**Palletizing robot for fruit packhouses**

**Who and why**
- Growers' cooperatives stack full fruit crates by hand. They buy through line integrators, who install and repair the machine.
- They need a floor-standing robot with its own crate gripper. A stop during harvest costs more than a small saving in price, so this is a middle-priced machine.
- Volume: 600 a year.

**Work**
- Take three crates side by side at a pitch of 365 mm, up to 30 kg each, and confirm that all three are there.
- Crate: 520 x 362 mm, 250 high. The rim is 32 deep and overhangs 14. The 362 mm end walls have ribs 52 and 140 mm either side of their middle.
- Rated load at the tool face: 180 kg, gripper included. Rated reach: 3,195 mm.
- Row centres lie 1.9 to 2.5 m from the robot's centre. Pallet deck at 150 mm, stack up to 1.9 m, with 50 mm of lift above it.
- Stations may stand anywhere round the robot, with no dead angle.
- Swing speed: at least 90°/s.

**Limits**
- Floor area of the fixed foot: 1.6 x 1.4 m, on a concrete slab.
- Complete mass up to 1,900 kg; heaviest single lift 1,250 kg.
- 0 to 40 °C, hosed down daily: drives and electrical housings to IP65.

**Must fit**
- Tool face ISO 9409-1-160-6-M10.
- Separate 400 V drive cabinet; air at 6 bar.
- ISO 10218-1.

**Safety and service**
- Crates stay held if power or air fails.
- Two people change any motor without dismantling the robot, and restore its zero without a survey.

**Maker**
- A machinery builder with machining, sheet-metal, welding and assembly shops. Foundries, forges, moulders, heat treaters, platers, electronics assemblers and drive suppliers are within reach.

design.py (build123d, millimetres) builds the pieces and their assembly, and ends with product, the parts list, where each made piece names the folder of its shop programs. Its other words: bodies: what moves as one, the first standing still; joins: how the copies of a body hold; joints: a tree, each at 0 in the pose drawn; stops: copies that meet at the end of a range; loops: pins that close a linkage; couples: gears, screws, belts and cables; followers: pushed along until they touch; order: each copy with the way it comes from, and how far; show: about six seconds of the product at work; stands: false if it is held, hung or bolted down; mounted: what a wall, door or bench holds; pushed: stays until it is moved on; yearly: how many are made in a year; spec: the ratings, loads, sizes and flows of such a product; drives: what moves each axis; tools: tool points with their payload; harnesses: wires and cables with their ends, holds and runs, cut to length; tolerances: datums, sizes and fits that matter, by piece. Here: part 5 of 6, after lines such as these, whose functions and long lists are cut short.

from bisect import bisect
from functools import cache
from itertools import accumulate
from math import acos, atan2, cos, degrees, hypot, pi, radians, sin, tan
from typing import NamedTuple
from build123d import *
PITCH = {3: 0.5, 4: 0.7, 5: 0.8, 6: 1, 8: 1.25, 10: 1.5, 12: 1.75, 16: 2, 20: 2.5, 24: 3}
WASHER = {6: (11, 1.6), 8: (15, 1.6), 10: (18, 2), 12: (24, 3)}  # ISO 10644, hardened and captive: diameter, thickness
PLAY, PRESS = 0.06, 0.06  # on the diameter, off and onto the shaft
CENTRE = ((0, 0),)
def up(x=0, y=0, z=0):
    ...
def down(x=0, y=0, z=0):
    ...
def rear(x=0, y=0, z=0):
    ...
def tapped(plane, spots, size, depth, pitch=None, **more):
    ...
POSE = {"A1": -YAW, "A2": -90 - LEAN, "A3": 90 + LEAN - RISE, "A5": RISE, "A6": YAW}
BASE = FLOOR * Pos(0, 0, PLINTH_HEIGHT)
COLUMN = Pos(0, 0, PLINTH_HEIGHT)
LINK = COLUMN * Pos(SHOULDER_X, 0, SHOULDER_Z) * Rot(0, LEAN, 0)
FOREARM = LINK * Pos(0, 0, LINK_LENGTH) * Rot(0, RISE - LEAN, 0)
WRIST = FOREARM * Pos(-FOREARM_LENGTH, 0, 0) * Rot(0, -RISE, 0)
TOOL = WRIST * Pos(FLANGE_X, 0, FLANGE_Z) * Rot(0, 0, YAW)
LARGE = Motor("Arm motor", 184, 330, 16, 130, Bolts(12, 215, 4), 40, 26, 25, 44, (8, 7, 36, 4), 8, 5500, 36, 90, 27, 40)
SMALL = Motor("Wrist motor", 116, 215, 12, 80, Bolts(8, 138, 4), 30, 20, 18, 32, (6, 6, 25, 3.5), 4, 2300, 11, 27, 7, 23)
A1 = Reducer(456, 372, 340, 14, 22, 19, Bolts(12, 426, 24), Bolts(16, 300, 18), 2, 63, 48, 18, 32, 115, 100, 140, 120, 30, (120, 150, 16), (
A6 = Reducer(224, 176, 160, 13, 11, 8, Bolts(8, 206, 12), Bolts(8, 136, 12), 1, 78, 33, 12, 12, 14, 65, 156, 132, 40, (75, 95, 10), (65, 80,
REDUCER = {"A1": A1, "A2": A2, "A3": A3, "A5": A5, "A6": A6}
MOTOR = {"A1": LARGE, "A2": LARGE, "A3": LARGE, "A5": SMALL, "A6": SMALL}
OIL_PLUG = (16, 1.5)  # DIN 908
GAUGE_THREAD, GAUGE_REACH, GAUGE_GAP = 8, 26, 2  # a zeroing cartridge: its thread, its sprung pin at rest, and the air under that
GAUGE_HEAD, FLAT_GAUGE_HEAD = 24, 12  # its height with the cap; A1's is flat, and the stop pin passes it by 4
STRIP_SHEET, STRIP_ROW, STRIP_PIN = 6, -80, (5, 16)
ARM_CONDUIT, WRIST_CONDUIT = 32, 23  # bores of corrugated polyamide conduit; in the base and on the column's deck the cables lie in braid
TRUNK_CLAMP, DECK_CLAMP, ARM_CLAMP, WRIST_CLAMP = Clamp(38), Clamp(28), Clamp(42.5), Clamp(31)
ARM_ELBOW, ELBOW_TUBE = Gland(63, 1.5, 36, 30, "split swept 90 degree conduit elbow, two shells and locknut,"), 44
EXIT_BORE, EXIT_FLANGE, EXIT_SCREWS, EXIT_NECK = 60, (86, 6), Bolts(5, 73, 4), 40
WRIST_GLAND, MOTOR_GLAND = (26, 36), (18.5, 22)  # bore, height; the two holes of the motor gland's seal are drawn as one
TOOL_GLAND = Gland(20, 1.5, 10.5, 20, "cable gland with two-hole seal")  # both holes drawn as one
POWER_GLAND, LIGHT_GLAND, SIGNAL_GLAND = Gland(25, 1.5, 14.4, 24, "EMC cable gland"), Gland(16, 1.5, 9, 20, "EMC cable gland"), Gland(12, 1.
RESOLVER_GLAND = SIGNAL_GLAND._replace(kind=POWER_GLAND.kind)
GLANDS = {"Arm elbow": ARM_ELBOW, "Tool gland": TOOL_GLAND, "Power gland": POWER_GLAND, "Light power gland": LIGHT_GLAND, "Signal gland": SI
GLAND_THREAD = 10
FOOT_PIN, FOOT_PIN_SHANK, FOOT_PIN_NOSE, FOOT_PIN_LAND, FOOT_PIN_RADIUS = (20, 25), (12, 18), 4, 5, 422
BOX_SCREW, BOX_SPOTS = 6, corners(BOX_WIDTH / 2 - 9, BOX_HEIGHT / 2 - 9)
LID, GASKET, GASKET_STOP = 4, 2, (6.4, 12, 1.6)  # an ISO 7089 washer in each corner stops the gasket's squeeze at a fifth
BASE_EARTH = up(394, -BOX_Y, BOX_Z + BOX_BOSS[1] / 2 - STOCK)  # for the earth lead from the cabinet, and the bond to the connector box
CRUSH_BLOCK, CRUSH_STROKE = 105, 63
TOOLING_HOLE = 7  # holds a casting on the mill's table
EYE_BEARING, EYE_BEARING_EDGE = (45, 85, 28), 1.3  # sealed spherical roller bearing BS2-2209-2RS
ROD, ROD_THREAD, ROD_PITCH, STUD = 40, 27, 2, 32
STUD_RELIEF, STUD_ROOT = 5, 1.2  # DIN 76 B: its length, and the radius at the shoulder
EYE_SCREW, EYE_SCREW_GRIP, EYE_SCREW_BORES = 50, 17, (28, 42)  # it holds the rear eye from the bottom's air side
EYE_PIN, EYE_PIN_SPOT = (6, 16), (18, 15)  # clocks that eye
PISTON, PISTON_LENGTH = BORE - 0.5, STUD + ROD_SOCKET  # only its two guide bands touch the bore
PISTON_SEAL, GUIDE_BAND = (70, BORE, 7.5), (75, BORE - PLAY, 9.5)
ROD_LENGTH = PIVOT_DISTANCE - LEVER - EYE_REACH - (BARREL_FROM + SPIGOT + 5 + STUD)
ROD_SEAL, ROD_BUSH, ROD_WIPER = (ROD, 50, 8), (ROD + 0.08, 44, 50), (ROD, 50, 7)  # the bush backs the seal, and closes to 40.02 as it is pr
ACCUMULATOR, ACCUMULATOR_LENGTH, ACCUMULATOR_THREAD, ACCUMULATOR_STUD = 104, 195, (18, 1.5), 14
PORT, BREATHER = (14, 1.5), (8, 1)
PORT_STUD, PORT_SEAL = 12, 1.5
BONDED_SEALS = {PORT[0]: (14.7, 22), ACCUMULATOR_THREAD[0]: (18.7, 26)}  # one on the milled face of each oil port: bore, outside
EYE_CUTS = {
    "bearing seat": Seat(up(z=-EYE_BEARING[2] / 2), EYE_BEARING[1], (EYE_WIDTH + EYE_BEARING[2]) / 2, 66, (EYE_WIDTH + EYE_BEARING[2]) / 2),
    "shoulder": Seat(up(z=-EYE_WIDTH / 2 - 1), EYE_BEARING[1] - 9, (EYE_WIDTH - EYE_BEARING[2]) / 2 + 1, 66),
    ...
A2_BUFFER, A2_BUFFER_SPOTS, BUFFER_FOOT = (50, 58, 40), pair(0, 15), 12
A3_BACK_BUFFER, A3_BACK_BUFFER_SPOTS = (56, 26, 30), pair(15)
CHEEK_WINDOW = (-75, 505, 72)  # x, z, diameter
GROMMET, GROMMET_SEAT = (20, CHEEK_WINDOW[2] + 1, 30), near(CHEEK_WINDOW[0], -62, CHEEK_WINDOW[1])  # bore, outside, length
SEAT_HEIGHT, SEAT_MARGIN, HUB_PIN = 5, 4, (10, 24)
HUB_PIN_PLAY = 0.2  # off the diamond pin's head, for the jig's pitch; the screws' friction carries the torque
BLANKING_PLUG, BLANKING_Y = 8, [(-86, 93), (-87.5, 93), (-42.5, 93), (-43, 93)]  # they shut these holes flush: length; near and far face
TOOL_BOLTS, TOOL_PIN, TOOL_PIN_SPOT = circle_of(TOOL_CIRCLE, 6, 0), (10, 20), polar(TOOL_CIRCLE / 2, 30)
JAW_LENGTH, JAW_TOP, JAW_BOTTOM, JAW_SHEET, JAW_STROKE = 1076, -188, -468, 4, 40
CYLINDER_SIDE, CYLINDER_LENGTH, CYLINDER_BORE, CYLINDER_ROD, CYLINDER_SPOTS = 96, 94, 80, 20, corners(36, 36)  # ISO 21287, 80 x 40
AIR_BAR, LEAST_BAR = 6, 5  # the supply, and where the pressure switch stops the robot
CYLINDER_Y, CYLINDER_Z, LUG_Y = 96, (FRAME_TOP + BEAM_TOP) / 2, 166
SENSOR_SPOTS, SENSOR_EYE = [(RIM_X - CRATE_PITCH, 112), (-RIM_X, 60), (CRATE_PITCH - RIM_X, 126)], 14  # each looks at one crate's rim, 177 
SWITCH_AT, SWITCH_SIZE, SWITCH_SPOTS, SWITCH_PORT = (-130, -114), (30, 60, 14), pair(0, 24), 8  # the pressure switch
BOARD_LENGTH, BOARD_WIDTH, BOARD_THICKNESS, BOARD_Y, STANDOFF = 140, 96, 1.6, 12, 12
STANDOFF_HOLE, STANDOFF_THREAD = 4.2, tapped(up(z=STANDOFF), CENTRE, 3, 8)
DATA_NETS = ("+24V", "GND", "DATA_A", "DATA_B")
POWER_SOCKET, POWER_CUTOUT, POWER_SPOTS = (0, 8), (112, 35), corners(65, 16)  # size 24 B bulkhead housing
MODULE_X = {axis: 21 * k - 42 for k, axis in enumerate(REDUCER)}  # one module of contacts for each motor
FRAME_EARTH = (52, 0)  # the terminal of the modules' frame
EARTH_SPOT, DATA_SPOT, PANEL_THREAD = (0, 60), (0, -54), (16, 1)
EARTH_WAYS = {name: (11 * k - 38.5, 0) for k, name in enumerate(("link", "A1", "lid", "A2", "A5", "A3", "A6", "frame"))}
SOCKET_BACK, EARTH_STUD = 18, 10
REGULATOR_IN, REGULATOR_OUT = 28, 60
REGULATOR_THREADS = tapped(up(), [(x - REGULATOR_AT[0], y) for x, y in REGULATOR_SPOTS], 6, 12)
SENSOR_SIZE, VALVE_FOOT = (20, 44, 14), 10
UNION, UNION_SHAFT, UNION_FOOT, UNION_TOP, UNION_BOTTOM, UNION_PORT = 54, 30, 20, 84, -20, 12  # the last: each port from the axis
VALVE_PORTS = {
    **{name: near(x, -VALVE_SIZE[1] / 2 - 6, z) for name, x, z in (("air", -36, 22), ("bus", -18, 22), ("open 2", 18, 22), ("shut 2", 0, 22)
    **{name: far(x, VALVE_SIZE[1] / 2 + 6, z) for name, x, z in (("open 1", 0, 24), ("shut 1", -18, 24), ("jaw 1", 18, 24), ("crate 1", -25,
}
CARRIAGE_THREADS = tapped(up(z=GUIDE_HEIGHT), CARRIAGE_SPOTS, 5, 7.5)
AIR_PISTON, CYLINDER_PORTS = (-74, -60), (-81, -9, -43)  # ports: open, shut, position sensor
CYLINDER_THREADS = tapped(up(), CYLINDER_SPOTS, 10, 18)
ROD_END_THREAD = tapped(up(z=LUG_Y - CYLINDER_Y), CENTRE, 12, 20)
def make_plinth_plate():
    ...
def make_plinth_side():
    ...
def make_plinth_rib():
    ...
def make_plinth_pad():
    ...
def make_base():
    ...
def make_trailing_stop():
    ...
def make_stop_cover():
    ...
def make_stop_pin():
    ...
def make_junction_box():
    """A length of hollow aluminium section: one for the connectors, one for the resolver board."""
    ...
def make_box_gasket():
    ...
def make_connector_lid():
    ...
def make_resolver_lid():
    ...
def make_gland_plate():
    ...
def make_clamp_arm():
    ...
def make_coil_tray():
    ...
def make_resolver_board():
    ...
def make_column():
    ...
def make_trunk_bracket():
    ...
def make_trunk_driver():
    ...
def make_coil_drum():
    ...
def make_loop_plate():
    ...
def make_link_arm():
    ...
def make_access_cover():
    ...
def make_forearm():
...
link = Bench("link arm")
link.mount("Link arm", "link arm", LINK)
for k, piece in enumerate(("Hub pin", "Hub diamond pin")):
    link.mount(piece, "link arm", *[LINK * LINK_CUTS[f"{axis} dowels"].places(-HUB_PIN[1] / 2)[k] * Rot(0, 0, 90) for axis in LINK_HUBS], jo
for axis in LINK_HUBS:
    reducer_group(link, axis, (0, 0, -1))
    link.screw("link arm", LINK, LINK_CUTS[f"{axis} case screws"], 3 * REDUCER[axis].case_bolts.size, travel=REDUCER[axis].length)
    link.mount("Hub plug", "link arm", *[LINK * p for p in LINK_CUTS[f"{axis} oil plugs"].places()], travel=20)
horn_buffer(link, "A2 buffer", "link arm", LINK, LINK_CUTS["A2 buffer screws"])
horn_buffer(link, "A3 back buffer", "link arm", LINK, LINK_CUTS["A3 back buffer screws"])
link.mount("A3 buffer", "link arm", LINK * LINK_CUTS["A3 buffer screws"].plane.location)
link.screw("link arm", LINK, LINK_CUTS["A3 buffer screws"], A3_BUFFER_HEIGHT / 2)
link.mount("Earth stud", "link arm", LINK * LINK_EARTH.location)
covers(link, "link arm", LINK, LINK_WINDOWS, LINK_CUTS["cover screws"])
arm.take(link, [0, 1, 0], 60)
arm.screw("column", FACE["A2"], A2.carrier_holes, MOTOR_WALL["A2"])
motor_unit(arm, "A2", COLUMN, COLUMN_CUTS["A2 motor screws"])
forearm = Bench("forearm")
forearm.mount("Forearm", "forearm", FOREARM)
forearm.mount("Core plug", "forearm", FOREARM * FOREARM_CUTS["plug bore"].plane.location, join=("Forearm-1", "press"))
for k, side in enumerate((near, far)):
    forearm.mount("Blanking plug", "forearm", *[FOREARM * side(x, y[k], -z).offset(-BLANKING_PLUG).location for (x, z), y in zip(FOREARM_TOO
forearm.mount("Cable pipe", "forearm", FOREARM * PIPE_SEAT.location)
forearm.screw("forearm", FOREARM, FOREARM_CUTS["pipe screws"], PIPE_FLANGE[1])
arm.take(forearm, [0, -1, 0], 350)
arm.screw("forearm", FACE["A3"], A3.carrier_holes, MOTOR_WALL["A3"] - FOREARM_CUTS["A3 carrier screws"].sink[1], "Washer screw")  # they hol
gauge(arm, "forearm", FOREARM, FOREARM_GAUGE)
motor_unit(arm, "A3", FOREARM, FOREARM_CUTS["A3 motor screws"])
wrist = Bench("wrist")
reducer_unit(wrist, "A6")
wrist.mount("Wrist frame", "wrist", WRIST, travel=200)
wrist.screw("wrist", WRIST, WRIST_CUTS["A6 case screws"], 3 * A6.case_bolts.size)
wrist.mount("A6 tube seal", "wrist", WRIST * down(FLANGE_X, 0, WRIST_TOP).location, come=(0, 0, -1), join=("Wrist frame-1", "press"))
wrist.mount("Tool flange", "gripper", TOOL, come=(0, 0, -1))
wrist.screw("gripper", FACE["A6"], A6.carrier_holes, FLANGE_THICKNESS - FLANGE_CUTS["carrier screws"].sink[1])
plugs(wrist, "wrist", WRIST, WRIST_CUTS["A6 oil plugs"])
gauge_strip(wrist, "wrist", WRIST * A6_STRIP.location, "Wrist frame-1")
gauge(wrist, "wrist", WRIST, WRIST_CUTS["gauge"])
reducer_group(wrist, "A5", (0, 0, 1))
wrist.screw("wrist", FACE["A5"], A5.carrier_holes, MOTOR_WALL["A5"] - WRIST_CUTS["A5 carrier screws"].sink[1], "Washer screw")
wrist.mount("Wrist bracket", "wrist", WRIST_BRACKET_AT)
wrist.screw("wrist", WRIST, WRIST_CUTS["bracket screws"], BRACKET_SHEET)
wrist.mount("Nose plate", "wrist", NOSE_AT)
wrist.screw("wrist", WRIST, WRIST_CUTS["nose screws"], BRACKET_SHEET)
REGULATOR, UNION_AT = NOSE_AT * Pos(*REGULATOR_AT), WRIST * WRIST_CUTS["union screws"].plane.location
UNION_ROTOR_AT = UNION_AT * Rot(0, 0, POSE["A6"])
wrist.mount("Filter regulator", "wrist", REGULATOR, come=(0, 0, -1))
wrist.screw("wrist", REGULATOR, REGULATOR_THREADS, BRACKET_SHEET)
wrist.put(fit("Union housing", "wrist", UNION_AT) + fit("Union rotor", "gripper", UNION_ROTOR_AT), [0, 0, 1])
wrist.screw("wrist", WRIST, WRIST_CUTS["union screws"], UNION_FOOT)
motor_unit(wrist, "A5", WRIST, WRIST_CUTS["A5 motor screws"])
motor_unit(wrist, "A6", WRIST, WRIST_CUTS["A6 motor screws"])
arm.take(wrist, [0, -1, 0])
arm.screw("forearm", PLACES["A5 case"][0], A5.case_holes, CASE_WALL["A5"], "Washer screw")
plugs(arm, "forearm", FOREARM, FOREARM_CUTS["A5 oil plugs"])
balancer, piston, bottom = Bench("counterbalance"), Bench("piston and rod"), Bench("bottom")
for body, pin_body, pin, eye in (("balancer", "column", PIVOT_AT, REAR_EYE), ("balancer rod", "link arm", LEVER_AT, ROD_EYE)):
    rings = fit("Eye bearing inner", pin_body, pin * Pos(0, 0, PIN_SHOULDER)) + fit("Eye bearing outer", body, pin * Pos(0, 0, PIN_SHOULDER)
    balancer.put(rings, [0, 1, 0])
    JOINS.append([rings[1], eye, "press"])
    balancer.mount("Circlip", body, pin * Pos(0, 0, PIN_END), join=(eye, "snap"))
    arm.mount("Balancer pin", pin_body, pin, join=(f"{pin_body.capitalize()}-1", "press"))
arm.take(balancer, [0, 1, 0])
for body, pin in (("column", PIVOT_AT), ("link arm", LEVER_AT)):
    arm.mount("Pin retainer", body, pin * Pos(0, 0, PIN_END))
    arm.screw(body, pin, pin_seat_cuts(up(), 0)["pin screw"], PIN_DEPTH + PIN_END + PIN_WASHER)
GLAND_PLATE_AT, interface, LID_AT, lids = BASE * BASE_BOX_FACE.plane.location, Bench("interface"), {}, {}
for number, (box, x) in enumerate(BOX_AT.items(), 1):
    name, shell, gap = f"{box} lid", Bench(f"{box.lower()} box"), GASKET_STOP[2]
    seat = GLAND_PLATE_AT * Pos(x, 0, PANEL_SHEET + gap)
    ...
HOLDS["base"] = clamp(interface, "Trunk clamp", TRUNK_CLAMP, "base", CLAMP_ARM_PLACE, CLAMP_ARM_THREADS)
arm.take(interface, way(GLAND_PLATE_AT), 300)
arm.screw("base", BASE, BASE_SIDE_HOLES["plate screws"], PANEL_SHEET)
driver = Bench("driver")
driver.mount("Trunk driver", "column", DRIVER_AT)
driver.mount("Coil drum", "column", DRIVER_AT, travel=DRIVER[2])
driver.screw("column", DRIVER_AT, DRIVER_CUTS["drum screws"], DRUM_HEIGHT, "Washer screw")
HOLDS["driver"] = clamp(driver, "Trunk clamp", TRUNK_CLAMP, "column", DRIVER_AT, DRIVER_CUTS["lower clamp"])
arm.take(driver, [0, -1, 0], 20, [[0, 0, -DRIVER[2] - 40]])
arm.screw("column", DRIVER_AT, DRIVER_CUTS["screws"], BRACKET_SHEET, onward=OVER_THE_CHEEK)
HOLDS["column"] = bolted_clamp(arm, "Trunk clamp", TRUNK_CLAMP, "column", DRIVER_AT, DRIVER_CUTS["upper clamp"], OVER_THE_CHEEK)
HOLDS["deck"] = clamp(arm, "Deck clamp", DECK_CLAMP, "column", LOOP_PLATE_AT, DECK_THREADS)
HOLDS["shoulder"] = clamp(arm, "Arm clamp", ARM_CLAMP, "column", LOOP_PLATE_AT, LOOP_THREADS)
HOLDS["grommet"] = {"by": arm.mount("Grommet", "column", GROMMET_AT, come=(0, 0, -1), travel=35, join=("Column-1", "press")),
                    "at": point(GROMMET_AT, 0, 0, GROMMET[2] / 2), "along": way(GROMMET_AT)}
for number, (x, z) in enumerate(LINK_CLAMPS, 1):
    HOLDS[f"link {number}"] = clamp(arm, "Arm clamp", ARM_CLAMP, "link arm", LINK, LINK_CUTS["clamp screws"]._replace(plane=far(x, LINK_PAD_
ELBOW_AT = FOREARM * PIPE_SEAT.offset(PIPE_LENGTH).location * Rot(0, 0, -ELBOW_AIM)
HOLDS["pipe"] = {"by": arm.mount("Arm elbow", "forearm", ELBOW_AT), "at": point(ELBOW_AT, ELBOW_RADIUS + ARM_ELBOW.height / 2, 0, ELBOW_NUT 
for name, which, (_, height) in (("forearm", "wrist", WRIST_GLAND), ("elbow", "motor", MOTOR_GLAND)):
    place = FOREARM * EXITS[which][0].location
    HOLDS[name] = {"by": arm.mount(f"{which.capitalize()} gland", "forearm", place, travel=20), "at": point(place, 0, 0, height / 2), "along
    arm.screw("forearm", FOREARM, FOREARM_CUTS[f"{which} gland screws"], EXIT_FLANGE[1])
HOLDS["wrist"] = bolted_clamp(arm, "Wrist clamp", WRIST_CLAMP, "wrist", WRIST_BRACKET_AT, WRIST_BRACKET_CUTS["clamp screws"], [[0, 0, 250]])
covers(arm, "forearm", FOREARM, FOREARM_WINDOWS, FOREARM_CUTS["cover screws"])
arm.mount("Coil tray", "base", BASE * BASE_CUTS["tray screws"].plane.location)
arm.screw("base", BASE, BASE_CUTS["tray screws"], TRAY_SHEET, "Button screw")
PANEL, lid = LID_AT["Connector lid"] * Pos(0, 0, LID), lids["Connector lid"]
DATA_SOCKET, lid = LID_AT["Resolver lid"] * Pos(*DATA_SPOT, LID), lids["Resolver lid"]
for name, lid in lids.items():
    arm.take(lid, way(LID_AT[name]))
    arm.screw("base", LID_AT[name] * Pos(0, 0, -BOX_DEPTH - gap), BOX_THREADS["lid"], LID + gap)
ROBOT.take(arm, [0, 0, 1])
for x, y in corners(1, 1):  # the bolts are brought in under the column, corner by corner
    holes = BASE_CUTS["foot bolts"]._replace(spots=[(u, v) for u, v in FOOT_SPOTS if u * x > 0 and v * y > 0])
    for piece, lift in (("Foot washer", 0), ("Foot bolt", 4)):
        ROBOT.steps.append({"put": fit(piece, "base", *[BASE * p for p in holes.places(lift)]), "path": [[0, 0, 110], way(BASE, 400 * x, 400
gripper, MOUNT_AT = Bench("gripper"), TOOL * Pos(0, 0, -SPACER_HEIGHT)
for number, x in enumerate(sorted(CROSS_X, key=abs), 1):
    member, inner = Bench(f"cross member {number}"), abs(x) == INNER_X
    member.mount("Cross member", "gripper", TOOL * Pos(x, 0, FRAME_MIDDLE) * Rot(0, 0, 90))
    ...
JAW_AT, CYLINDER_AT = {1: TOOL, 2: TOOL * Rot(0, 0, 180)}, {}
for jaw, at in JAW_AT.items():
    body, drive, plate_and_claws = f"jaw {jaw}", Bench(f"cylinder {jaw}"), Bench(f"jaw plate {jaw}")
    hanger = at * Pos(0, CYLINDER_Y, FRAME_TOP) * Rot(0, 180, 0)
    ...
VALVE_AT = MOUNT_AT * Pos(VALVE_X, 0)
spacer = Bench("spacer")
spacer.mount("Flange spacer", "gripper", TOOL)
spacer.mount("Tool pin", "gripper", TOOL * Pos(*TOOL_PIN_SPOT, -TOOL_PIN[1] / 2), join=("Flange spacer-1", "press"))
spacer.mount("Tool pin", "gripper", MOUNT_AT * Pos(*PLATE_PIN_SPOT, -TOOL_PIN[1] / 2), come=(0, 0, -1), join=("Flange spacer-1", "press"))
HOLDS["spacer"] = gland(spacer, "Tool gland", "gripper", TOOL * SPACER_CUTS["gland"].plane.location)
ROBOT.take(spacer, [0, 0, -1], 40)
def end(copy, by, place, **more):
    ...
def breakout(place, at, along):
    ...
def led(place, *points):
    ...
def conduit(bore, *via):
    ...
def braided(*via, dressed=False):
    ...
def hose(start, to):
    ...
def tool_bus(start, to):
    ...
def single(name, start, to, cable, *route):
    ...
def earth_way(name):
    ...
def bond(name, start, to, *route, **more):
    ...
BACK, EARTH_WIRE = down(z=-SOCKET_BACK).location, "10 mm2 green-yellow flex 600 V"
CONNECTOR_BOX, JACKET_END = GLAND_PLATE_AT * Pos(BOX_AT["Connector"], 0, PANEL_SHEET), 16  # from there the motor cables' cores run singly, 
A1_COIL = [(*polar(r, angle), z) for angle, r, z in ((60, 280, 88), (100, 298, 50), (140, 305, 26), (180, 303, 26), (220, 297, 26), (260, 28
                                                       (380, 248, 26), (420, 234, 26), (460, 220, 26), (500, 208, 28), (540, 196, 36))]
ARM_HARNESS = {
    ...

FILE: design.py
    "runs": [*([f"{axis} strip", jacket, f"{axis} feed gland", length, "base"] for axis, jacket, length in zip(MOTOR, (34, 34, 34, 32, 32), (365, 320, 275, 290, 260))),
             *([f"{axis} feed", 175, *led(CONNECTOR_BOX, (MODULE_X[axis], 58, 70)), f"{axis} strip"] for axis in MOTOR),
             *([f"{axis} way", length, f"{axis} strip"] for axis, length in zip(MOTOR, (115, 110, 125, 64, 70))),
             *([f"{axis} input", 185, f"{axis} gland", length, "base"] for axis, length in zip(MOTOR, (230, 215, 210, 205, 210))),
             ["bus", 200, "bus gland", 320, "base"], ["air", 205, "air gland", 350, "base"], ["link way", 106, "earth gland", 380, "base"], ["link 1", 110, "link earth"],
             braided("base", 2420, *led(BASE, *A1_COIL), "driver", 265, *led(COLUMN, (50, -76, 60), (48, -22, 108)), "waist", 411, "column"),
             ["column", 500, *led(COLUMN, (25, 45, 715), (110, 135, 715), (220, 140, 660)), "A1 power"], ["column", 500, *led(COLUMN, (25, 45, 730), (110, 120, 750), (230, 120, 740)), "A1 resolver"],
             braided("column", 660, *led(COLUMN, (-30, 72, 700), (-62, 146, 615), (-70, 110, 530), (-74, 20, 505)), "grommet", 228, "cheek"),
             ["cheek", 165, "A2 power"], ["cheek", 195, "A2 resolver"],
             braided("column", 570, *led(COLUMN, (10, 82, 707), (22, 164, 620), (22, 172, 500)), "deck", 159, "shoulder"),
             conduit(ARM_CONDUIT, "shoulder", 920, *led(COLUMN, (-335, 342, 490), (-385, 342, 660), (-300, 342, 870)), "link 1"),
             conduit(ARM_CONDUIT, "link 1", 320, "link 2", 260, "link 3"),
             conduit(ARM_CONDUIT, "link 3", 790, *led(LINK, (10, 342, 1250), (-20, 342, 1420), (-170, 342, 1480)), "pipe"),
             braided("pipe", 325, *led(ELBOW_AT, (25, 0, 68), (0, 0, -20)), "inside"),
             braided("inside", 720, *led(FOREARM, (-500, -10, 40), (-700, -10, 10), (-930, 5, -8)), "forearm"),
             ["inside", 335, *led(FOREARM, (-300, -5, 85)), "elbow"], ["elbow", 185, "hanging"],
             ["hanging", 415, *led(FOREARM, (-275, -217, -80), (-195, -220, -165)), "A3 power"], ["hanging", 290, *led(FOREARM, (-190, -255, -110)), "A3 resolver"],
             conduit(WRIST_CONDUIT, "forearm", 720, *led(WRIST, (0, 330, 0)), "wrist"),
             ["wrist", 135, "A6 power"], ["wrist", 165, "A6 resolver"],
             ["wrist", 335, *led(WRIST, (-150, -60, 62)), "A5 power"], ["wrist", 410, *led(WRIST, (-160, -60, 90), (-135, -200, 80)), "A5 resolver"],
             ["wrist", 220, *led(WRIST, (-215, 20, 110), (-245, 0, 140)), "union"],
             ["wrist", 315, *led(WRIST, (-232, 28, 56), (-290, 50, 45), (-380, 15, -20)), "regulator"]],
}
TOOL_HARNESS = {  # all of it turns with the gripper
    "name": "Tool", "after": "@spacer",
    "ends": {"union air": end("Union rotor-1", "lead", UNION_ROTOR_AT * down(-UNION_PORT, 0, UNION_BOTTOM).location),
             "union bus": end("Union rotor-1", "lead", UNION_ROTOR_AT * down(UNION_PORT, 0, UNION_BOTTOM).location),
             "air": end("Valve terminal-1", "fitting", VALVE_AT * VALVE_PORTS["air"].location, after="@gripper"),
             "bus": end("Valve terminal-1", "M12 5", VALVE_AT * VALVE_PORTS["bus"].location, fitted_in_place=True, after="@gripper")},
    "holds": {"tube": breakout(UNION_ROTOR_AT, (0, 0, -110), (0, 0, -1)), "spacer": HOLDS["spacer"]},
    "runs": [["union air", 95, "tube"], ["union bus", 95, "tube"], ["tube", 222, *led(TOOL, (0, 0, 0)), "spacer"],
             ["spacer", 245, *led(TOOL, (70, -165, -60)), "air"], ["spacer", 265, *led(TOOL, (80, -190, -60)), "bus"]],
    "cables": [hose("union air", "air"), tool_bus("union bus", "bus")],
}
DATA_HARNESS = {
    "name": "Data", "after": "Resolver board-1", "ends": {"board": {"board": "Resolver board-1", "ref": "J6"}, "socket": end("Data socket-1", "lead", DATA_SOCKET * BACK, keyed="B-coded")},
    "runs": [{"via": ["board", 130, "socket"], "cover": "twisted"}],
    "wires": [[net, f"board.{pin}", f"socket.{to}", f"AWG24 {colour}", 0.5] for pin, (net, to, colour) in enumerate(zip(DATA_NETS, (1, 3, 2, 4), ("brown", "blue", "white", "black")), 1)],
}
LID_STUD = PANEL * Pos(*EARTH_SPOT)
HARNESSES = [ARM_HARNESS, TOOL_HARNESS, DATA_HARNESS,
             bond("Frame earth", earth_way("frame"), end("Power socket-1", "ferrule", PANEL * Pos(*POWER_SOCKET) * Pos(*FRAME_EARTH) * BACK), 185, *led(CONNECTOR_BOX, (70, 35, 70)), after="@interface"),
             bond("Lid earth", earth_way("lid"), end("Earth stud-3", "ring M6", LID_STUD * Plane((0, 0, -LID), (0, 0, -1), (-1, 0, 0)).location), 260, *led(CONNECTOR_BOX, (-70, 10, 90)), after="@interface"),
             bond("Base earth", end("Earth stud-1", "ring M6", BASE * BASE_EARTH.location * Plane((0, 0, EARTH_STUD), (0, 0, 1), (1, 0, 0)).location),
                  end("Earth stud-3", "ring M6", LID_STUD * Plane((0, 0, EARTH_STUD), (0, 0, 1), (0, 1, 0)).location), 260, *led(CONNECTOR_BOX, (45, 110, 80))),
             single("Wrist air", end("Filter regulator-1", "fitting", REGULATOR * Pos(0, 0, REGULATOR_OUT)), end("Union housing-1", "fitting", UNION_AT * Pos(-UNION_PORT, 0, UNION_TOP)),
                    hose("a", "b"), 540, *led(WRIST, (-455, 0, 170), (-372, 0, 255), (-292, 0, 170)))]
SENSOR_CABLE = {"kind": "4x0.14 sensor cable", "d": 3.5, "amps": 0.05}
for jaw, side in ((1, 1), (2, -1)):
    for name, z, x, length in zip(("open", "shut", "jaw"), CYLINDER_PORTS, (128, 92, 110), (410, 335, 340)):
        plug, cable = ("M8 4", SENSOR_CABLE) if name == "jaw" else ("fitting", hose("a", "b"))
        HARNESSES.append(single(f"{name.capitalize()} {jaw}", end("Valve terminal-1", plug, VALVE_AT * VALVE_PORTS[f"{name} {jaw}"].location),
                                end(f"Air cylinder-{jaw}", plug, CYLINDER_AT[jaw] * rear(CYLINDER_SIDE / 2 + 5, 0, z).location), cable,
                                length, *led(TOOL, (x + 45, side * 140, -58), (x + 8, side * 185, -105), (x, side * 140, CYLINDER_Z))))
for name, tail, plug, cable, side, length, y in (("pressure", "lead", "M8 4", SENSOR_CABLE, 1, 285, -124), ("gauge", "fitting", "fitting", hose("a", "b"), -1, 330, -138)):
    HARNESSES.append(single(f"Air {name}", end("Pressure switch-1", tail, MOUNT_AT * Pos(*SWITCH_AT) * rear(SWITCH_SIZE[0] / 2, side * SWITCH_PORT, 8).location),
                            end("Valve terminal-1", plug, VALVE_AT * VALVE_PORTS[name].location, keyed="numbered sleeves"), cable, length, *led(TOOL, (70, y, -77))))
for number, (spot, length, route) in enumerate(zip(SENSOR_SPOTS, (365, 330, 59), ([(-90, 140, -76), (90, 138, -76)], [(-60, 116, -76), (70, 124, -76)], [])), 1):
    HARNESSES.append(single(f"Crate {number}", end(f"Crate sensor-{number}", "lead", MOUNT_AT * Pos(spot[0], spot[1] + 12) * Rot(0, 0, 180 * (spot[0] > 0)) * rear(SENSOR_SIZE[0] / 2, 0, 8).location),
                            end("Valve terminal-1", "M8 4", VALVE_AT * VALVE_PORTS[f"crate {number}"].location, keyed="numbered sleeves"), SENSOR_CABLE, length, *led(TOOL, *route)))

# ================================================================ Pieces

ORANGE, BLACK, GREY = "#e8642a paint", "#17191c paint", "#9aa3ad paint"
IRON, CAST_ALUMINIUM, ALUMINIUM, PROFILE = "ductile iron", "aluminium A356", "aluminium 6061-T6", "aluminium 6063-T6"
MILD, ALLOY, STAINLESS = "mild steel S235", "alloy steel 42CrMo4", "stainless steel 304"
AIR_CYLINDER = f"pneumatic cylinder ISO 21287, bore {CYLINDER_BORE}, stroke {JAW_STROKE}, with open and shut sensors, IP65"
ROTARY_UNION = "rotary union for air, 10 bar, with five slip rings 24 V 2 A, IP65, hose and cable tails on its rotor"


def female(*holes):
    return [{"male": False, "d": h.d, "pitch": h.pitch, "from": point(p), "to": point(p, 0, 0, -h.depth)} for h in holes if h.pitch for p in h.places()]


def male(d, pitch, to, start=0):
    return [{"male": True, "d": d, "pitch": pitch, "from": [0, 0, start], "to": [0, 0, to]}]


def made(material, finish, *names, **more):
    return {name: {"folder": name.lower().replace(" ", "_"), "material": material, "finish": finish, **more} for name in names}


def bought(name, finish, material, grams, threads=()):
    return {"bought": name, "finish": finish, "material": material, "grams": round(grams), **({"threads": threads} if threads else {})}


PIECES = {
    **made(MILD, GREY, "Plinth plate", "Plinth side", "Plinth rib", "Plinth pad"),
    **made(IRON, BLACK, "Base"),
    **made(IRON, ORANGE, "Column", "Link arm"),  # EN-GJS-500-7
    **made(CAST_ALUMINIUM, ORANGE, "Forearm", "Wrist frame"),
    **made(MILD, ORANGE, "Access cover"),
    **made(PROFILE, BLACK, "Junction box"),
    **made(MILD, BLACK, "Connector lid", "Resolver lid"),
    **made("galvanised steel DX51D", "zinc steel", "Coil tray"),
    **made("HDPE", "black plastic", "Coil drum"),
    **made("rubber NBR", "black rubber", "Box gasket"),
    **made("FR4", "green", "Resolver board"),
    **made(MILD, "zinc steel", "Gland plate", "Clamp arm", "Trunk bracket", "Trunk driver", "Loop plate", "Wrist bracket", "Nose plate", "Pin retainer", "Gauge strip"),
    **made(ALUMINIUM, "aluminium", "Cable pipe", "Flange spacer", "Mount plate", "Jaw beam"),
    **made(PROFILE, "aluminium", "Side member", "Cross member", "Claw", "Cylinder angle", "Rod angle"),
    **made(STAINLESS, "stainless steel", "Jaw plate"),
    **made(ALLOY, "blackened steel", "Tool flange", "Balancer pin", "Stop pin", "Trailing stop"),
    **made("steel C45", "blackened steel", "A1 cable tube", "A6 cable tube"),
    **made("case-hardening steel 16MnCr5", "steel", *[f"{axis} pinion" for axis in REDUCER]),
    **made(IRON, BLACK, "Balancer head"),
    **made("structural steel S355", BLACK, "Balancer barrel", "Stop cover"),
    **made(IRON, BLACK, "Balancer eye", threads=female(EYE_CUTS["neck thread"])),
    **made("steel C45", BLACK, "Balancer bottom"),
    **made(ALLOY, "chrome", "Balancer rod", threads=male(ROD_THREAD, ROD_PITCH, -STUD, -STUD_RELIEF) + male(ROD_THREAD, ROD_PITCH, ROD_LENGTH + STUD, ROD_LENGTH + STUD_RELIEF)),
    **made(IRON, "cast iron", "Balancer piston", threads=female(tapped(up(z=PISTON_LENGTH), CENTRE, ROD_THREAD, PISTON_LENGTH, ROD_PITCH))),
    "Foot bolt": {"bought": "ISO4017 M24x100"},
    "Foot washer": {"bought": "ISO7089 M24"},
    "Lock nut": {"bought": "ISO7040 M6"},
    "Foot pin": bought("locating pin DIN 6321 B, round, {} e8 x {}, shank n6, hardened and ground".format(*FOOT_PIN), "steel", "steel", 75),
    "Diamond pin": bought("locating pin DIN 6321 C, diamond, {} e8 x {}, shank n6, hardened and ground".format(*FOOT_PIN), "steel", "steel", 55),
    "Tool pin": {"bought": "ISO2338 {}x{}".format(*TOOL_PIN)},
    "Hub pin": {"bought": "ISO2338 {}x{}".format(*HUB_PIN)},
    "Strip pin": {"bought": "ISO2338 {}x{}".format(*STRIP_PIN)},
    "Hub diamond pin": bought("straight locating pin, diamond, {} p6 x {}, head {:g}, hardened and ground".format(*HUB_PIN, HUB_PIN[0] - HUB_PIN_PLAY), "steel", "steel", 11),
    "Strip diamond pin": bought("straight locating pin, diamond, {} p6 x {}, head {:g}, hardened and ground".format(*STRIP_PIN, STRIP_PIN[0] - PLAY), "steel", "steel", 2),
    "Eye pin": {"bought": "ISO2338 {}x{}".format(*EYE_PIN)},
    "Eye screw": bought(f"socket cap screw DIN 912 M{ROD_THREAD}x{ROD_PITCH}x{EYE_SCREW}, 10.9", "blackened steel", "steel", 430, male(ROD_THREAD, ROD_PITCH, -EYE_SCREW)),
    "Gasket stop": {"bought": f"ISO7089 M{BOX_SCREW}"},
    "Standoff": bought(f"blind self-clinching standoff M3 x {STANDOFF}", "zinc steel", "steel", 1, female(STANDOFF_THREAD)),
    "Oil plug": bought("magnetic oil plug DIN 908 M16x1.5 with sealing ring", "zinc steel", "steel", 24, male(*OIL_PLUG, -12)),
    "Hub plug": bought("taper oil plug DIN 906 M16x1.5, magnetic, coated with thread sealant", "zinc steel", "steel", 12, male(*OIL_PLUG, -10)),
    "Core plug": bought("core plug DIN 443, 32", ORANGE, "steel", 12),
    "Blanking plug": bought("expanding blanking plug, 7", ORANGE, "aluminium", 1),
    "Gauge cartridge": bought("zeroing gauge cartridge M8 with sprung pin and cap", "steel", "steel", 55, male(GAUGE_THREAD, PITCH[GAUGE_THREAD], -16)),
    "Flat gauge cartridge": bought("zeroing gauge cartridge M8 with sprung pin and flat cap", "steel", "steel", 30, male(GAUGE_THREAD, PITCH[GAUGE_THREAD], -16)),
    "A1 buffer": bought("polyurethane stop buffer 55 x 40 x 10", "white plastic", "PA6", 26),
    "Crush block": bought(f"crash absorber, pre-crushed aluminium honeycomb of 46 MPa with end plates, 55 x 40 x {CRUSH_BLOCK}, 100 kN over {CRUSH_STROKE} mm", "aluminium", "aluminium", 215),  # drawn solid
    "Grommet": bought(f"split EPDM cable grommet {CHEEK_WINDOW[2]} x {GROMMET[0]}", "black rubber", "rubber EPDM", 140),
    "A2 buffer": bought("polyurethane stop buffer 58 x 50 x 40 with steel sleeves", "white plastic", "PA6", 130),
    "A3 back buffer": bought("polyurethane stop buffer {} x {} x {} with steel sleeves".format(*A3_BACK_BUFFER), "white plastic", "PA6", 55),
    "A3 buffer": bought("polyurethane stop buffer 98 x 70 x 60 with steel sleeves", "white plastic", "PA6", 480),
    "Rod bush": bought("dry-running bush ISO 3547, bronze lined with PTFE, 40 x 44 x 50", "bronze", "phosphor bronze", 110),
    "Circlip": bought("retaining ring (circlip) DIN 472, 85 x 3", "blackened steel", "spring steel", 25),
    "Rod seal": bought("hydraulic rod seal 40 x 50 x 8, 400 bar", "black rubber", "rubber NBR", 5),
    "Rod wiper": bought("rod wiper 40 x 50 x 7", "black rubber", "rubber NBR", 5),
    "Piston seal": bought("hydraulic piston seal, U-ring 80 x 70 x 7.5, polyurethane, 400 bar", "#2a6fb0 plastic", "rubber", 9),
    "Guide band": bought("split piston guide ring 80 x 75 x 9.5", "black plastic", "acetal (POM)", 8),
    "Breather": bought("sintered breather filter M8x1", "bronze", "brass", 7, male(*BREATHER, -7)),
    "Eye bearing inner": bought("spherical roller bearing BS2-2209-2RS, sealed, 45 x 85 x 28", "steel", "steel", 380),
    "Eye bearing outer": bought("spherical roller bearing BS2-2209-2RS, sealed, 45 x 85 x 28", "steel", "steel", 310),
    "Accumulator": bought("diaphragm accumulator 0.95 l, 250 bar, nitrogen at 85 bar", BLACK, "steel", 3000, male(*ACCUMULATOR_THREAD, -ACCUMULATOR_STUD)),
    "Fill valve": bought("hydraulic fill valve M14x1.5 with cap, 400 bar", "zinc steel", "steel", 60, male(*PORT, -PORT_STUD)),
    "Pressure gauge": bought("pressure gauge 50 mm, 250 bar, M14x1.5", "stainless steel", "steel", 140, male(*PORT, -PORT_STUD)),
    "Burst disc": bought("burst disc plug M14x1.5, 240 bar", "zinc steel", "steel", 30, male(*PORT, -PORT_STUD)),
    "Power socket": bought("heavy-duty bulkhead connector 24 B, five modules of 3 x 40 A and 4 x 10 A, frame with leading earth contact for 10 mm2, 830 V, IP65", "grey paint", "aluminium", 380),
    "Signal socket": bought("M12 panel socket, A-coded, 5 pins, 60 V 4 A, M16x1", "steel", "brass", 22, male(*PANEL_THREAD, -SOCKET_BACK)),
    "Data socket": bought("M12 panel socket, B-coded, 5 pins, 60 V 4 A, M16x1, with leads", "steel", "brass", 22, male(*PANEL_THREAD, -SOCKET_BACK)),
    "Earth bar": bought(f"earth terminal bar, {len(EARTH_WAYS)} push-in ways for 1.5 to 16 mm2, top entry, with metal foot", "brass", "brass", 150),
    "Wrist gland": bought(f"split flanged conduit fitting with gasket, for a bore of {EXIT_BORE}, IP65", "black plastic", "PA6", 55),
    "Motor gland": bought(f"split flanged cable gland with gasket and slit two-hole seal, for a bore of {EXIT_BORE}, IP65", "black plastic", "PA6", 55),
    "Air bulkhead": bought("push-in bulkhead fitting for 6 mm hose, M16x1, with sealing ring", "steel", "brass", 25, male(*PANEL_THREAD, -SOCKET_BACK)),
    "Earth stud": bought("earth stud M6 with nuts", "brass", "brass", 15, male(6, PITCH[6], -EARTH_STUD)),
    "Filter regulator": bought("air filter regulator G1/4 with gauge, 5 to 7 bar", "#1d2733 plastic", "aluminium", 520, female(REGULATOR_THREADS)),
    "Union housing": bought(ROTARY_UNION, "#30343c paint", "aluminium", 380),
    "Union rotor": bought(ROTARY_UNION, "aluminium", "aluminium", 260),
    "Valve terminal": bought("valve terminal 24 V 6 W, two 5/2 valves with pilot check valves, eight inputs, IO-Link, IP65", "#d5dae2 paint", "aluminium", 850),
    "Crate sensor": bought("laser photoelectric sensor 24 V with lead, background suppression, window set to 172 to 182 mm, IP65", "#1c3f9c plastic", "ABS", 30),
    "Pressure switch": bought(f"pressure switch 24 V with lead and 6 mm push-in port, opens under {LEAST_BAR} bar, IP65", "#1c3f9c plastic", "ABS", 40),
    "Rail": bought("profile rail guide size 20, 540 long, stainless", "steel", "steel", 1200),
    "Carriage": bought("ball carriage for profile rail guide size 20", "#30343c paint", "steel", 300, female(CARRIAGE_THREADS)),
    "Air cylinder": bought(AIR_CYLINDER, "aluminium", "aluminium", 1350, female(CYLINDER_THREADS)),
    "Cylinder rod": bought(AIR_CYLINDER, "chrome", "steel", 560, female(ROD_END_THREAD)),
    "Crate": {**bought("fruit crate 520 x 362 x 250", "#f2560f plastic", "PP", 1900), "prop": True},
}
for size, (bore, outside) in BONDED_SEALS.items():
    PIECES[f"Bonded seal M{size}"] = bought(f"bonded seal washer {bore} x {outside} x {PORT_SEAL}, steel with NBR lip, self-centring, 400 bar", "zinc steel", "steel", 2)
for size in (5, 6):
    PIECES[f"Slot nut M{size}"] = bought(f"T-slot nut, slot 8, M{size}", "zinc steel", "steel", 11, female(tapped(up(), CENTRE, size, 7)))
for name, size in (("Trunk clamp", TRUNK_CLAMP), ("Deck clamp", DECK_CLAMP), ("Arm clamp", ARM_CLAMP), ("Wrist clamp", WRIST_CLAMP)):
    PIECES[name] = bought(f"split block cable clamp, bore {size.bore}, with cover plate", "black plastic", "PA6", 3 * size.bore)
for name, g in GLANDS.items():
    finish, material, weight = ("steel", "brass", 3) if "EMC" in g.kind else ("black plastic", "PA6", 3 if g is ARM_ELBOW else 1)
    PIECES[name] = bought(f"{g.kind} M{g.thread}x{g.pitch}, IP66", finish, material, weight * g.thread, male(g.thread, g.pitch, -GLAND_THREAD))
# A disc, a crank, a main bearing; the centre gear, and the inner and outer rings of its upper and its lower bearing
REDUCER_GRAMS = {"A1": (11200, 1750, 1900, 8900, 410, 230, 330, 210), "A2": (10200, 1700, 1650), "A3": (3950, 750, 480), "A5": (1100, 160, 150), "A6": (950, 130, 220, 2350, 110, 60, 45, 30)}
for axis, r in REDUCER.items():
    unit, grams = f"cycloidal reducer {axis}, {r.d} across, {r.inner_ratio:.1f}:1", 1000 * r.kg
    PIECES |= {f"{axis} case": bought(unit, BLACK if axis == "A1" else ORANGE, "steel", 0.35 * grams, female(r.case_holes, *[r.drain] * bool(r.tube))),
               f"{axis} carrier": bought(unit, "steel", "steel", (0.3 if r.tube else 0.36) * grams, female(r.carrier_holes)),
               f"{axis} oil seal": bought(unit, "black rubber", "rubber FKM", 0.002 * grams),
               **{f"{axis} {part}": bought(unit, "steel", "steel", weight) for part, weight in zip(("disc", "crank", "main bearing", "centre gear"), REDUCER_GRAMS[axis])}}
    if r.tube:
        bearing = "thin ball bearing {} x {} x {}".format(*r.wheel_bearing)
        PIECES |= {**{f"{axis} gear bearing {part}": bought(bearing, "steel", "steel", weight) for part, weight in zip(("inner", "outer"), REDUCER_GRAMS[axis][4:])},
                   **{f"{axis} centre bearing {part}": bought(unit, "steel", "steel", weight) for part, weight in zip(("inner", "outer"), REDUCER_GRAMS[axis][6:])},
                   f"{axis} tube seal": bought("radial shaft seal {} x {} x {}".format(*r.tube_seal), "black rubber", "rubber FKM", r.tube / 2)}
for m in (LARGE, SMALL):
    unit, grams = f"AC servomotor {m.side} frame, 400 V {m.watts} W, with 24 V holding brake, resolver and thermistor", 1000 * m.kg
    PIECES |= {f"{m.name} housing": bought(unit, BLACK, "aluminium", 0.2 * grams), f"{m.name} cap": bought(unit, BLACK, "aluminium", 0.05 * grams),
               f"{m.name} stator": bought(unit, "copper", "steel", 0.38 * grams), f"{m.name} rotor": bought(unit, "steel", "steel", 0.24 * grams, female(rotor_thread(m))),
               f"{m.name} bearing": bought(unit, "steel", "steel", 0.012 * grams), f"{m.name} seal": bought(unit, "black rubber", "rubber FKM", 8),
               f"{m.name} brake": bought(unit, "blackened steel", "steel", 0.09 * grams), f"{m.name} resolver": bought(unit, "brass", "steel", 0.015 * grams),
               f"{m.name} key": bought("parallel key DIN 6885 A {} x {} x {}".format(*m.key), "steel", "steel", 0.0075 * m.key[0] * m.key[1] * m.key[2])}

for name in PLACES:
    for kind, standard in (("Cap screw", "ISO4762"), ("Button screw", "ISO7380"), ("O ring", "ORING")):
        if name.startswith(kind):
            PIECES[name] = {"bought": name.replace(kind, standard), **({"finish": "blackened steel"} if "screw" in kind else {})}
    if name.startswith("Washer screw"):
        size, length = map(int, name.split(" M")[1].split("x"))
        PIECES[name] = bought(f"socket cap screw M{size}x{length}, 10.9, with captive hardened washer, ISO 10644", "blackened steel", "steel",
                              0.0062 * size ** 2 * (length + 3 * size), male(size, PITCH[size], WASHER[size][1] - length))


def pose(a1, a2, a3, a6, **more):
    """A5 keeps the flange level."""
    angles = {"A1": a1, "A2": a2, "A3": a3, "A5": -a2 - a3, "A6": a6}
    return {axis: angle - POSE[axis] for axis, angle in angles.items()} | more


OPEN, SHUT = {"jaw 1": JAW_STROKE, "jaw 2": JAW_STROKE}, {"jaw 1": 0, "jaw 2": 0}

if __name__ == "__main__":
    assembly = Compound(children=[
        *placed("Plinth plate", make_plinth_plate()),  # Plinth plate
        *placed("Plinth rib", make_plinth_rib()),  # Plinth rib
        *placed("Plinth side", make_plinth_side()),  # Plinth side
        *placed("Plinth pad", make_plinth_pad()),  # Plinth pad
        *placed("Foot pin", make_foot_pin()),  # Foot pin
        *placed("Diamond pin", make_foot_pin(diamond=True)),  # Diamond pin
        *placed("A1 carrier", make_reducer_carrier("A1")),  # A1 carrier
        *placed("A1 case", make_reducer_case("A1")),  # A1 case
        *placed("A1 main bearing", make_main_bearing("A1")),  # A1 main bearing
        *placed("A1 oil seal", make_reducer_seal("A1")),  # A1 oil seal
        *placed("A1 crank", make_crank("A1")),  # A1 crank
        *placed("A1 disc", make_cycloid_disc("A1")),  # A1 disc
        *placed("A1 centre gear", make_centre_gear("A1")),  # A1 centre gear
        *placed("A1 centre bearing inner", make_bearing_ring(A1.centre_bearing, outer=False)),  # A1 centre bearing inner
        *placed("A1 centre bearing outer", make_bearing_ring(A1.centre_bearing, outer=True)),  # A1 centre bearing outer
        *placed("A1 cable tube", make_cable_tube("A1")),  # A1 cable tube
        *placed("A1 gear bearing inner", make_bearing_ring(A1.wheel_bearing, outer=False)),  # A1 gear bearing inner
        *placed("A1 gear bearing outer", make_bearing_ring(A1.wheel_bearing, outer=True)),  # A1 gear bearing outer
        *placed("Column", make_column()),  # Column
        *placed("A1 tube seal", make_lip_seal(*A1.tube_seal)),  # A1 tube seal
        *placed("Base", make_base()),  # Base
        *placed("A1 buffer", make_a1_buffer()),  # A1 buffer
        *placed("Crush block", make_crush_block()),  # Crush block
        *placed("Trailing stop", make_trailing_stop()),  # Trailing stop
        *placed("Stop cover", make_stop_cover()),  # Stop cover
        *placed("Stop pin", make_stop_pin()),  # Stop pin
        *placed("Gauge strip", make_gauge_strip()),  # Gauge strip
        *placed("Strip pin", make_ring(0, *STRIP_PIN)),  # Strip pin
        *placed("Strip diamond pin", make_diamond_dowel(*STRIP_PIN, STRIP_SHEET + 1, PLAY)),  # Strip diamond pin
        *placed("Trunk clamp", make_clamp(TRUNK_CLAMP)),  # Trunk clamp
        *placed("Foot washer", make_ring(25, 44, 4, 0)),  # Foot washer
        *placed("Foot bolt", make_hex_fitting(24, 100, 36, 15)),  # Foot bolt
        *placed("Earth stud", make_hex_fitting(6, EARTH_STUD, 10, EARTH_STUD, [(3, EARTH_STUD), (3, 2 * EARTH_STUD)])),  # Earth stud
        *placed("Oil plug", make_oil_plug()),  # Oil plug
        *placed("Trunk bracket", make_trunk_bracket()),  # Trunk bracket
        *placed("Trunk driver", make_trunk_driver()),  # Trunk driver
        *placed("Coil drum", make_coil_drum()),  # Coil drum
        *placed("Coil tray", make_coil_tray()),  # Coil tray
        *placed("Deck clamp", make_clamp(DECK_CLAMP)),  # Deck clamp
        *placed("Arm clamp", make_clamp(ARM_CLAMP)),  # Arm clamp
        *placed("Grommet", make_ring(*GROMMET, 3)),  # Grommet
        *placed("Loop plate", make_loop_plate()),  # Loop plate
        *placed("Gauge cartridge", make_gauge_cartridge(GAUGE_HEAD)),  # Gauge cartridge
        *placed("Flat gauge cartridge", make_gauge_cartridge(FLAT_GAUGE_HEAD)),  # Flat gauge cartridge
        *placed("Arm motor stator", make_motor_stator(LARGE)),  # Arm motor stator
        *placed("Arm motor rotor", make_motor_rotor(LARGE)),  # Arm motor rotor
        *placed("Arm motor housing", make_motor_housing(LARGE)),  # Arm motor housing
        *placed("Arm motor cap", make_motor_cap(LARGE)),  # Arm motor cap
        *placed("Arm motor bearing", make_motor_bearing(LARGE)),  # Arm motor bearing
        *placed("Arm motor seal", make_lip_seal(LARGE.shaft, LARGE.shaft + 12, 7)),  # Arm motor seal
        *placed("Arm motor brake", make_motor_brake(LARGE)),  # Arm motor brake
        *placed("Arm motor resolver", make_motor_resolver(LARGE)),  # Arm motor resolver
        *placed("A1 pinion", make_pinion("A1")),  # A1 pinion
        *placed("Arm motor key", make_key(LARGE)),  # Arm motor key
        *placed("A2 carrier", make_reducer_carrier("A2")),  # A2 carrier
        *placed("A2 case", make_reducer_case("A2")),  # A2 case
        *placed("A2 main bearing", make_main_bearing("A2")),  # A2 main bearing
        *placed("A2 oil seal", make_reducer_seal("A2")),  # A2 oil seal
        *placed("A2 crank", make_crank("A2")),  # A2 crank
        *placed("A2 disc", make_cycloid_disc("A2")),  # A2 disc
        *placed("Link arm", make_link_arm()),  # Link arm
        *placed("Hub pin", make_ring(0, *HUB_PIN, 1)),  # Hub pin
        *placed("Hub diamond pin", make_diamond_dowel(*HUB_PIN, HUB_PIN[1] / 2 + 1, HUB_PIN_PLAY)),  # Hub diamond pin
        *placed("Hub plug", make_hub_plug()),  # Hub plug
        *placed("A2 buffer", make_horn_buffer(A2_BUFFER, A2_BUFFER_SPOTS, 8)),  # A2 buffer
        *placed("A3 back buffer", make_horn_buffer(A3_BACK_BUFFER, A3_BACK_BUFFER_SPOTS, 6)),  # A3 back buffer
        *placed("A3 buffer", make_a3_buffer()),  # A3 buffer
        *placed("Access cover", make_access_cover()),  # Access cover
        *placed("A2 pinion", make_pinion("A2")),  # A2 pinion
        *placed("A3 carrier", make_reducer_carrier("A3")),  # A3 carrier
        *placed("A3 case", make_reducer_case("A3")),  # A3 case
        *placed("A3 main bearing", make_main_bearing("A3")),  # A3 main bearing
        *placed("A3 oil seal", make_reducer_seal("A3")),  # A3 oil seal
        *placed("A3 crank", make_crank("A3")),  # A3 crank
        *placed("A3 disc", make_cycloid_disc("A3")),  # A3 disc
        *placed("Forearm", make_forearm()),  # Forearm
        *placed("Core plug", make_core_plug()),  # Core plug
        *placed("Blanking plug", make_ring(0, TOOLING_HOLE + PRESS, BLANKING_PLUG)),  # Blanking plug
        *placed("Cable pipe", make_cable_pipe()),  # Cable pipe
        *placed("Arm elbow", make_arm_elbow()),  # Arm elbow
        *placed("Wrist gland", make_exit_gland(*WRIST_GLAND, socket=WRIST_CLAMP.bore)),  # Wrist gland
        *placed("Motor gland", make_exit_gland(*MOTOR_GLAND)),  # Motor gland
        *placed("A3 pinion", make_pinion("A3")),  # A3 pinion
        *placed("A6 carrier", make_reducer_carrier("A6")),  # A6 carrier
        *placed("A6 case", make_reducer_case("A6")),  # A6 case
        *placed("A6 main bearing", make_main_bearing("A6")),  # A6 main bearing
        *placed("A6 oil seal", make_reducer_seal("A6")),  # A6 oil seal
        *placed("A6 crank", make_crank("A6")),  # A6 crank
        *placed("A6 disc", make_cycloid_disc("A6")),  # A6 disc
        *placed("A6 centre gear", make_centre_gear("A6")),  # A6 centre gear
        *placed("A6 centre bearing inner", make_bearing_ring(A6.centre_bearing, outer=False)),  # A6 centre bearing inner
        *placed("A6 centre bearing outer", make_bearing_ring(A6.centre_bearing, outer=True)),  # A6 centre bearing outer
        *placed("A6 cable tube", make_cable_tube("A6")),  # A6 cable tube
        *placed("A6 gear bearing inner", make_bearing_ring(A6.wheel_bearing, outer=False)),  # A6 gear bearing inner
        *placed("A6 gear bearing outer", make_bearing_ring(A6.wheel_bearing, outer=True)),  # A6 gear bearing outer
        *placed("Wrist frame", make_wrist_frame()),  # Wrist frame
        *placed("A6 tube seal", make_lip_seal(*A6.tube_seal)),  # A6 tube seal
        *placed("Tool flange", make_tool_flange()),  # Tool flange
        *placed("A5 carrier", make_reducer_carrier("A5")),  # A5 carrier
        *placed("A5 case", make_reducer_case("A5")),  # A5 case
        *placed("A5 main bearing", make_main_bearing("A5")),  # A5 main bearing
        *placed("A5 oil seal", make_reducer_seal("A5")),  # A5 oil seal
        *placed("A5 crank", make_crank("A5")),  # A5 crank
        *placed("A5 disc", make_cycloid_disc("A5")),  # A5 disc
        *placed("Wrist bracket", make_wrist_bracket()),  # Wrist bracket
        *placed("Wrist clamp", make_clamp(WRIST_CLAMP)),  # Wrist clamp
        *placed("Nose plate", make_nose_plate()),  # Nose plate
        *placed("Filter regulator", make_filter_regulator()),  # Filter regulator
        *placed("Union housing", make_union_housing()),  # Union housing
        *placed("Union rotor", make_union_rotor()),  # Union rotor
        *placed("Wrist motor stator", make_motor_stator(SMALL)),  # Wrist motor stator
        *placed("Wrist motor rotor", make_motor_rotor(SMALL)),  # Wrist motor rotor
        *placed("Wrist motor housing", make_motor_housing(SMALL)),  # Wrist motor housing
        *placed("Wrist motor cap", make_motor_cap(SMALL)),  # Wrist motor cap
        *placed("Wrist motor bearing", make_motor_bearing(SMALL)),  # Wrist motor bearing
        *placed("Wrist motor seal", make_lip_seal(SMALL.shaft, SMALL.shaft + 12, 7)),  # Wrist motor seal
        *placed("Wrist motor brake", make_motor_brake(SMALL)),  # Wrist motor brake
        *placed("Wrist motor resolver", make_motor_resolver(SMALL)),  # Wrist motor resolver
        *placed("A5 pinion", make_pinion("A5")),  # A5 pinion
        *placed("Wrist motor key", make_key(SMALL)),  # Wrist motor key
        *placed("A6 pinion", make_pinion("A6")),  # A6 pinion
        *placed("Balancer head", make_balancer_head()),  # Balancer head
        *placed("Rod bush", make_rod_bush()),  # Rod bush
        *placed("Rod seal", make_cup_seal(*ROD_SEAL)),  # Rod seal
        *placed("Rod wiper", make_lip_seal(*ROD_WIPER)),  # Rod wiper
        *placed("Piston seal", make_cup_seal(*PISTON_SEAL)),  # Piston seal
        *placed("Guide band", make_guide_band()),  # Guide band
        *placed("Breather", make_hex_fitting(BREATHER[0], 7, 11, 4, [(4.5, 4), (3.5, 14)])),  # Breather
        *placed("Balancer piston", make_balancer_piston()),  # Balancer piston
        *placed("Balancer rod", make_balancer_rod()),  # Balancer rod
        *placed("Balancer barrel", make_balancer_barrel()),  # Balancer barrel
        *placed("Balancer bottom", make_balancer_bottom()),  # Balancer bottom
        *placed("Balancer eye", make_balancer_eye()),  # Balancer eye
        *placed("Eye pin", make_ring(0, *EYE_PIN)),  # Eye pin
        *placed("Eye screw", make_cap_screw(ROD_THREAD, EYE_SCREW)),  # Eye screw
        *placed("Eye bearing inner", make_bearing_ring(EYE_BEARING, False, EYE_BEARING_EDGE)),  # Eye bearing inner
        *placed("Eye bearing outer", make_bearing_ring(EYE_BEARING, True, EYE_BEARING_EDGE)),  # Eye bearing outer
        *placed("Circlip", make_circlip()),  # Circlip
        *placed("Balancer pin", make_balancer_pin()),  # Balancer pin
        *placed("Bonded seal M18", make_ring(*BONDED_SEALS[18], PORT_SEAL, 0)),  # Bonded seal M18
        *placed("Bonded seal M14", make_ring(*BONDED_SEALS[14], PORT_SEAL, 0)),  # Bonded seal M14
        *placed("Accumulator", make_accumulator()),  # Accumulator
        *placed("Fill valve", make_hex_fitting(PORT[0], PORT_STUD, 22, 7, [(8, 7), (8, 20)])),  # Fill valve
        *placed("Pressure gauge", make_hex_fitting(PORT[0], PORT_STUD, 22, 10, [(25, 10), (25, 34), (23, 34), (23, 32)])),  # Pressure gauge
        *placed("Burst disc", make_hex_fitting(PORT[0], PORT_STUD, 22, 6)),  # Burst disc
        *placed("Pin retainer", make_pin_retainer()),  # Pin retainer
        *placed("Gland plate", make_gland_plate()),  # Gland plate
        *placed("Clamp arm", make_clamp_arm()),  # Clamp arm
        *placed("Power gland", make_gland(POWER_GLAND)),  # Power gland
        *placed("Light power gland", make_gland(LIGHT_GLAND)),  # Light power gland
        *placed("Signal gland", make_gland(SIGNAL_GLAND)),  # Signal gland
        *placed("Resolver gland", make_gland(RESOLVER_GLAND)),  # Resolver gland
        *placed("Earth bar", make_earth_bar()),  # Earth bar
        *placed("Box gasket", make_box_gasket()),  # Box gasket
        *placed("Gasket stop", make_ring(*GASKET_STOP, 0)),  # Gasket stop
        *placed("Junction box", make_junction_box()),  # Junction box
        *placed("Connector lid", make_connector_lid()),  # Connector lid
        *placed("Resolver lid", make_resolver_lid()),  # Resolver lid
        *placed("Power socket", make_power_socket()),  # Power socket
        *placed("Signal socket", make_panel_socket("A")),  # Signal socket
        *placed("Data socket", make_panel_socket("B")),  # Data socket
        *placed("Air bulkhead", make_hex_fitting(PANEL_THREAD[0], SOCKET_BACK, 19, 5, [(7, 5), (7, 16)], 6)),  # Air bulkhead
        *placed("Standoff", make_standoff()),  # Standoff
        *placed("Resolver board", make_resolver_board()),  # Resolver board
        *placed("Mount plate", make_mount_plate()),  # Mount plate
        *placed("Cross member", make_cross_member()),  # Cross member
        *placed("Slot nut M6", make_slot_nut(6)),  # Slot nut M6
        *placed("Slot nut M5", make_slot_nut(5)),  # Slot nut M5
        *placed("Lock nut", make_lock_nut()),  # Lock nut
        *placed("Rail", make_rail()),  # Rail
        *placed("Carriage", make_carriage()),  # Carriage
        *placed("Cylinder angle", make_cylinder_angle()),  # Cylinder angle
        *placed("Air cylinder", make_air_cylinder()),  # Air cylinder
        *placed("Cylinder rod", make_cylinder_rod()),  # Cylinder rod
        *placed("Jaw beam", make_jaw_beam()),  # Jaw beam
        *placed("Rod angle", make_rod_angle()),  # Rod angle
        *placed("Side member", make_side_member()),  # Side member
        *placed("Jaw plate", make_jaw_plate()),  # Jaw plate
        *placed("Claw", make_claw()),  # Claw
        *placed("Valve terminal", make_valve_terminal()),  # Valve terminal
        *placed("Crate sensor", make_crate_sensor()),  # Crate sensor
        *placed("Pressure switch", make_pressure_switch()),  # Pressure switch
        *placed("Flange spacer", make_flange_spacer()),  # Flange spacer
        *placed("Tool pin", make_ring(0, *TOOL_PIN, 1)),  # Tool pin
        *placed("Tool gland", make_gland(TOOL_GLAND)),  # Tool gland
        *placed("Crate", make_crate()),  # Crate
        *placed("Button screw M5x12", make_button_screw(5, 12)),  # Button screw M5x12
        *placed("Button screw M6x12", make_button_screw(6, 12)),  # Button screw M6x12
        *placed("Button screw M6x16", make_button_screw(6, 16)),  # Button screw M6x16
        *placed("Cap screw M3x8", make_cap_screw(3, 8)),  # Cap screw M3x8
        *placed("Cap screw M4x10", make_cap_screw(4, 10)),  # Cap screw M4x10
        *placed("Cap screw M4x70", make_cap_screw(4, 70)),  # Cap screw M4x70
        *placed("Cap screw M5x16", make_cap_screw(5, 16)),  # Cap screw M5x16
        *placed("Cap screw M5x20", make_cap_screw(5, 20)),  # Cap screw M5x20
        *placed("Cap screw M5x25", make_cap_screw(5, 25)),  # Cap screw M5x25
        *placed("Cap screw M6x12", make_cap_screw(6, 12)),  # Cap screw M6x12
        *placed("Cap screw M6x16", make_cap_screw(6, 16)),  # Cap screw M6x16
        *placed("Cap screw M6x20", make_cap_screw(6, 20)),  # Cap screw M6x20
        *placed("Cap screw M6x30", make_cap_screw(6, 30)),  # Cap screw M6x30
        *placed("Cap screw M6x55", make_cap_screw(6, 55)),  # Cap screw M6x55
        *placed("Cap screw M6x65", make_cap_screw(6, 65)),  # Cap screw M6x65
        *placed("Cap screw M6x70", make_cap_screw(6, 70)),  # Cap screw M6x70
        *placed("Cap screw M8x20", make_cap_screw(8, 20)),  # Cap screw M8x20
        *placed("Cap screw M8x25", make_cap_screw(8, 25)),  # Cap screw M8x25
        *placed("Cap screw M8x30", make_cap_screw(8, 30)),  # Cap screw M8x30
        *placed("Cap screw M8x40", make_cap_screw(8, 40)),  # Cap screw M8x40
        *placed("Cap screw M8x100", make_cap_screw(8, 100)),  # Cap screw M8x100
        *placed("Cap screw M8x110", make_cap_screw(8, 110)),  # Cap screw M8x110
        *placed("Cap screw M10x25", make_cap_screw(10, 25)),  # Cap screw M10x25
        *placed("Cap screw M10x50", make_cap_screw(10, 50)),  # Cap screw M10x50
        *placed("Cap screw M12x25", make_cap_screw(12, 25)),  # Cap screw M12x25
        *placed("Cap screw M12x30", make_cap_screw(12, 30)),  # Cap screw M12x30
        *placed("Cap screw M12x35", make_cap_screw(12, 35)),  # Cap screw M12x35
        *placed("Cap screw M12x60", make_cap_screw(12, 60)),  # Cap screw M12x60
        *placed("Cap screw M12x280", make_cap_screw(12, 280)),  # Cap screw M12x280
        *placed("Cap screw M16x60", make_cap_screw(16, 60)),  # Cap screw M16x60
        *placed("Cap screw M16x65", make_cap_screw(16, 65)),  # Cap screw M16x65
        *placed("Cap screw M16x140", make_cap_screw(16, 140)),  # Cap screw M16x140
        *placed("Washer screw M6x35", make_washer_screw(6, 35)),  # Washer screw M6x35
        *placed("Washer screw M6x50", make_washer_screw(6, 50)),  # Washer screw M6x50
        *placed("Washer screw M8x35", make_washer_screw(8, 35)),  # Washer screw M8x35
        *placed("Washer screw M8x50", make_washer_screw(8, 50)),  # Washer screw M8x50
        *placed("Washer screw M10x80", make_washer_screw(10, 80)),  # Washer screw M10x80
        *placed("Washer screw M12x45", make_washer_screw(12, 45)),  # Washer screw M12x45
        *placed("Washer screw M12x50", make_washer_screw(12, 50)),  # Washer screw M12x50
        *placed("O ring 39.5x3", make_o_ring(39.5, 3)),  # O ring 39.5x3
        *placed("O ring 75x3", make_o_ring(75, 3)),  # O ring 75x3
        *placed("O ring 88x3", make_o_ring(88, 3)),  # O ring 88x3

        *placed("O ring 107x3", make_o_ring(107, 3)),  # O ring 107x3
        *placed("O ring 138x3", make_o_ring(138, 3)),  # O ring 138x3
        *placed("O ring 163x3", make_o_ring(163, 3)),  # O ring 163x3
        *placed("O ring 169x3", make_o_ring(169, 3)),  # O ring 169x3
        *placed("O ring 183x3", make_o_ring(183, 3)),  # O ring 183x3
        *placed("O ring 228x3", make_o_ring(228, 3)),  # O ring 228x3
        *placed("O ring 247x3", make_o_ring(247, 3)),  # O ring 247x3
        *placed("O ring 339x3", make_o_ring(339, 3)),  # O ring 339x3
        *placed("O ring 379x3", make_o_ring(379, 3)),  # O ring 379x3
    ])
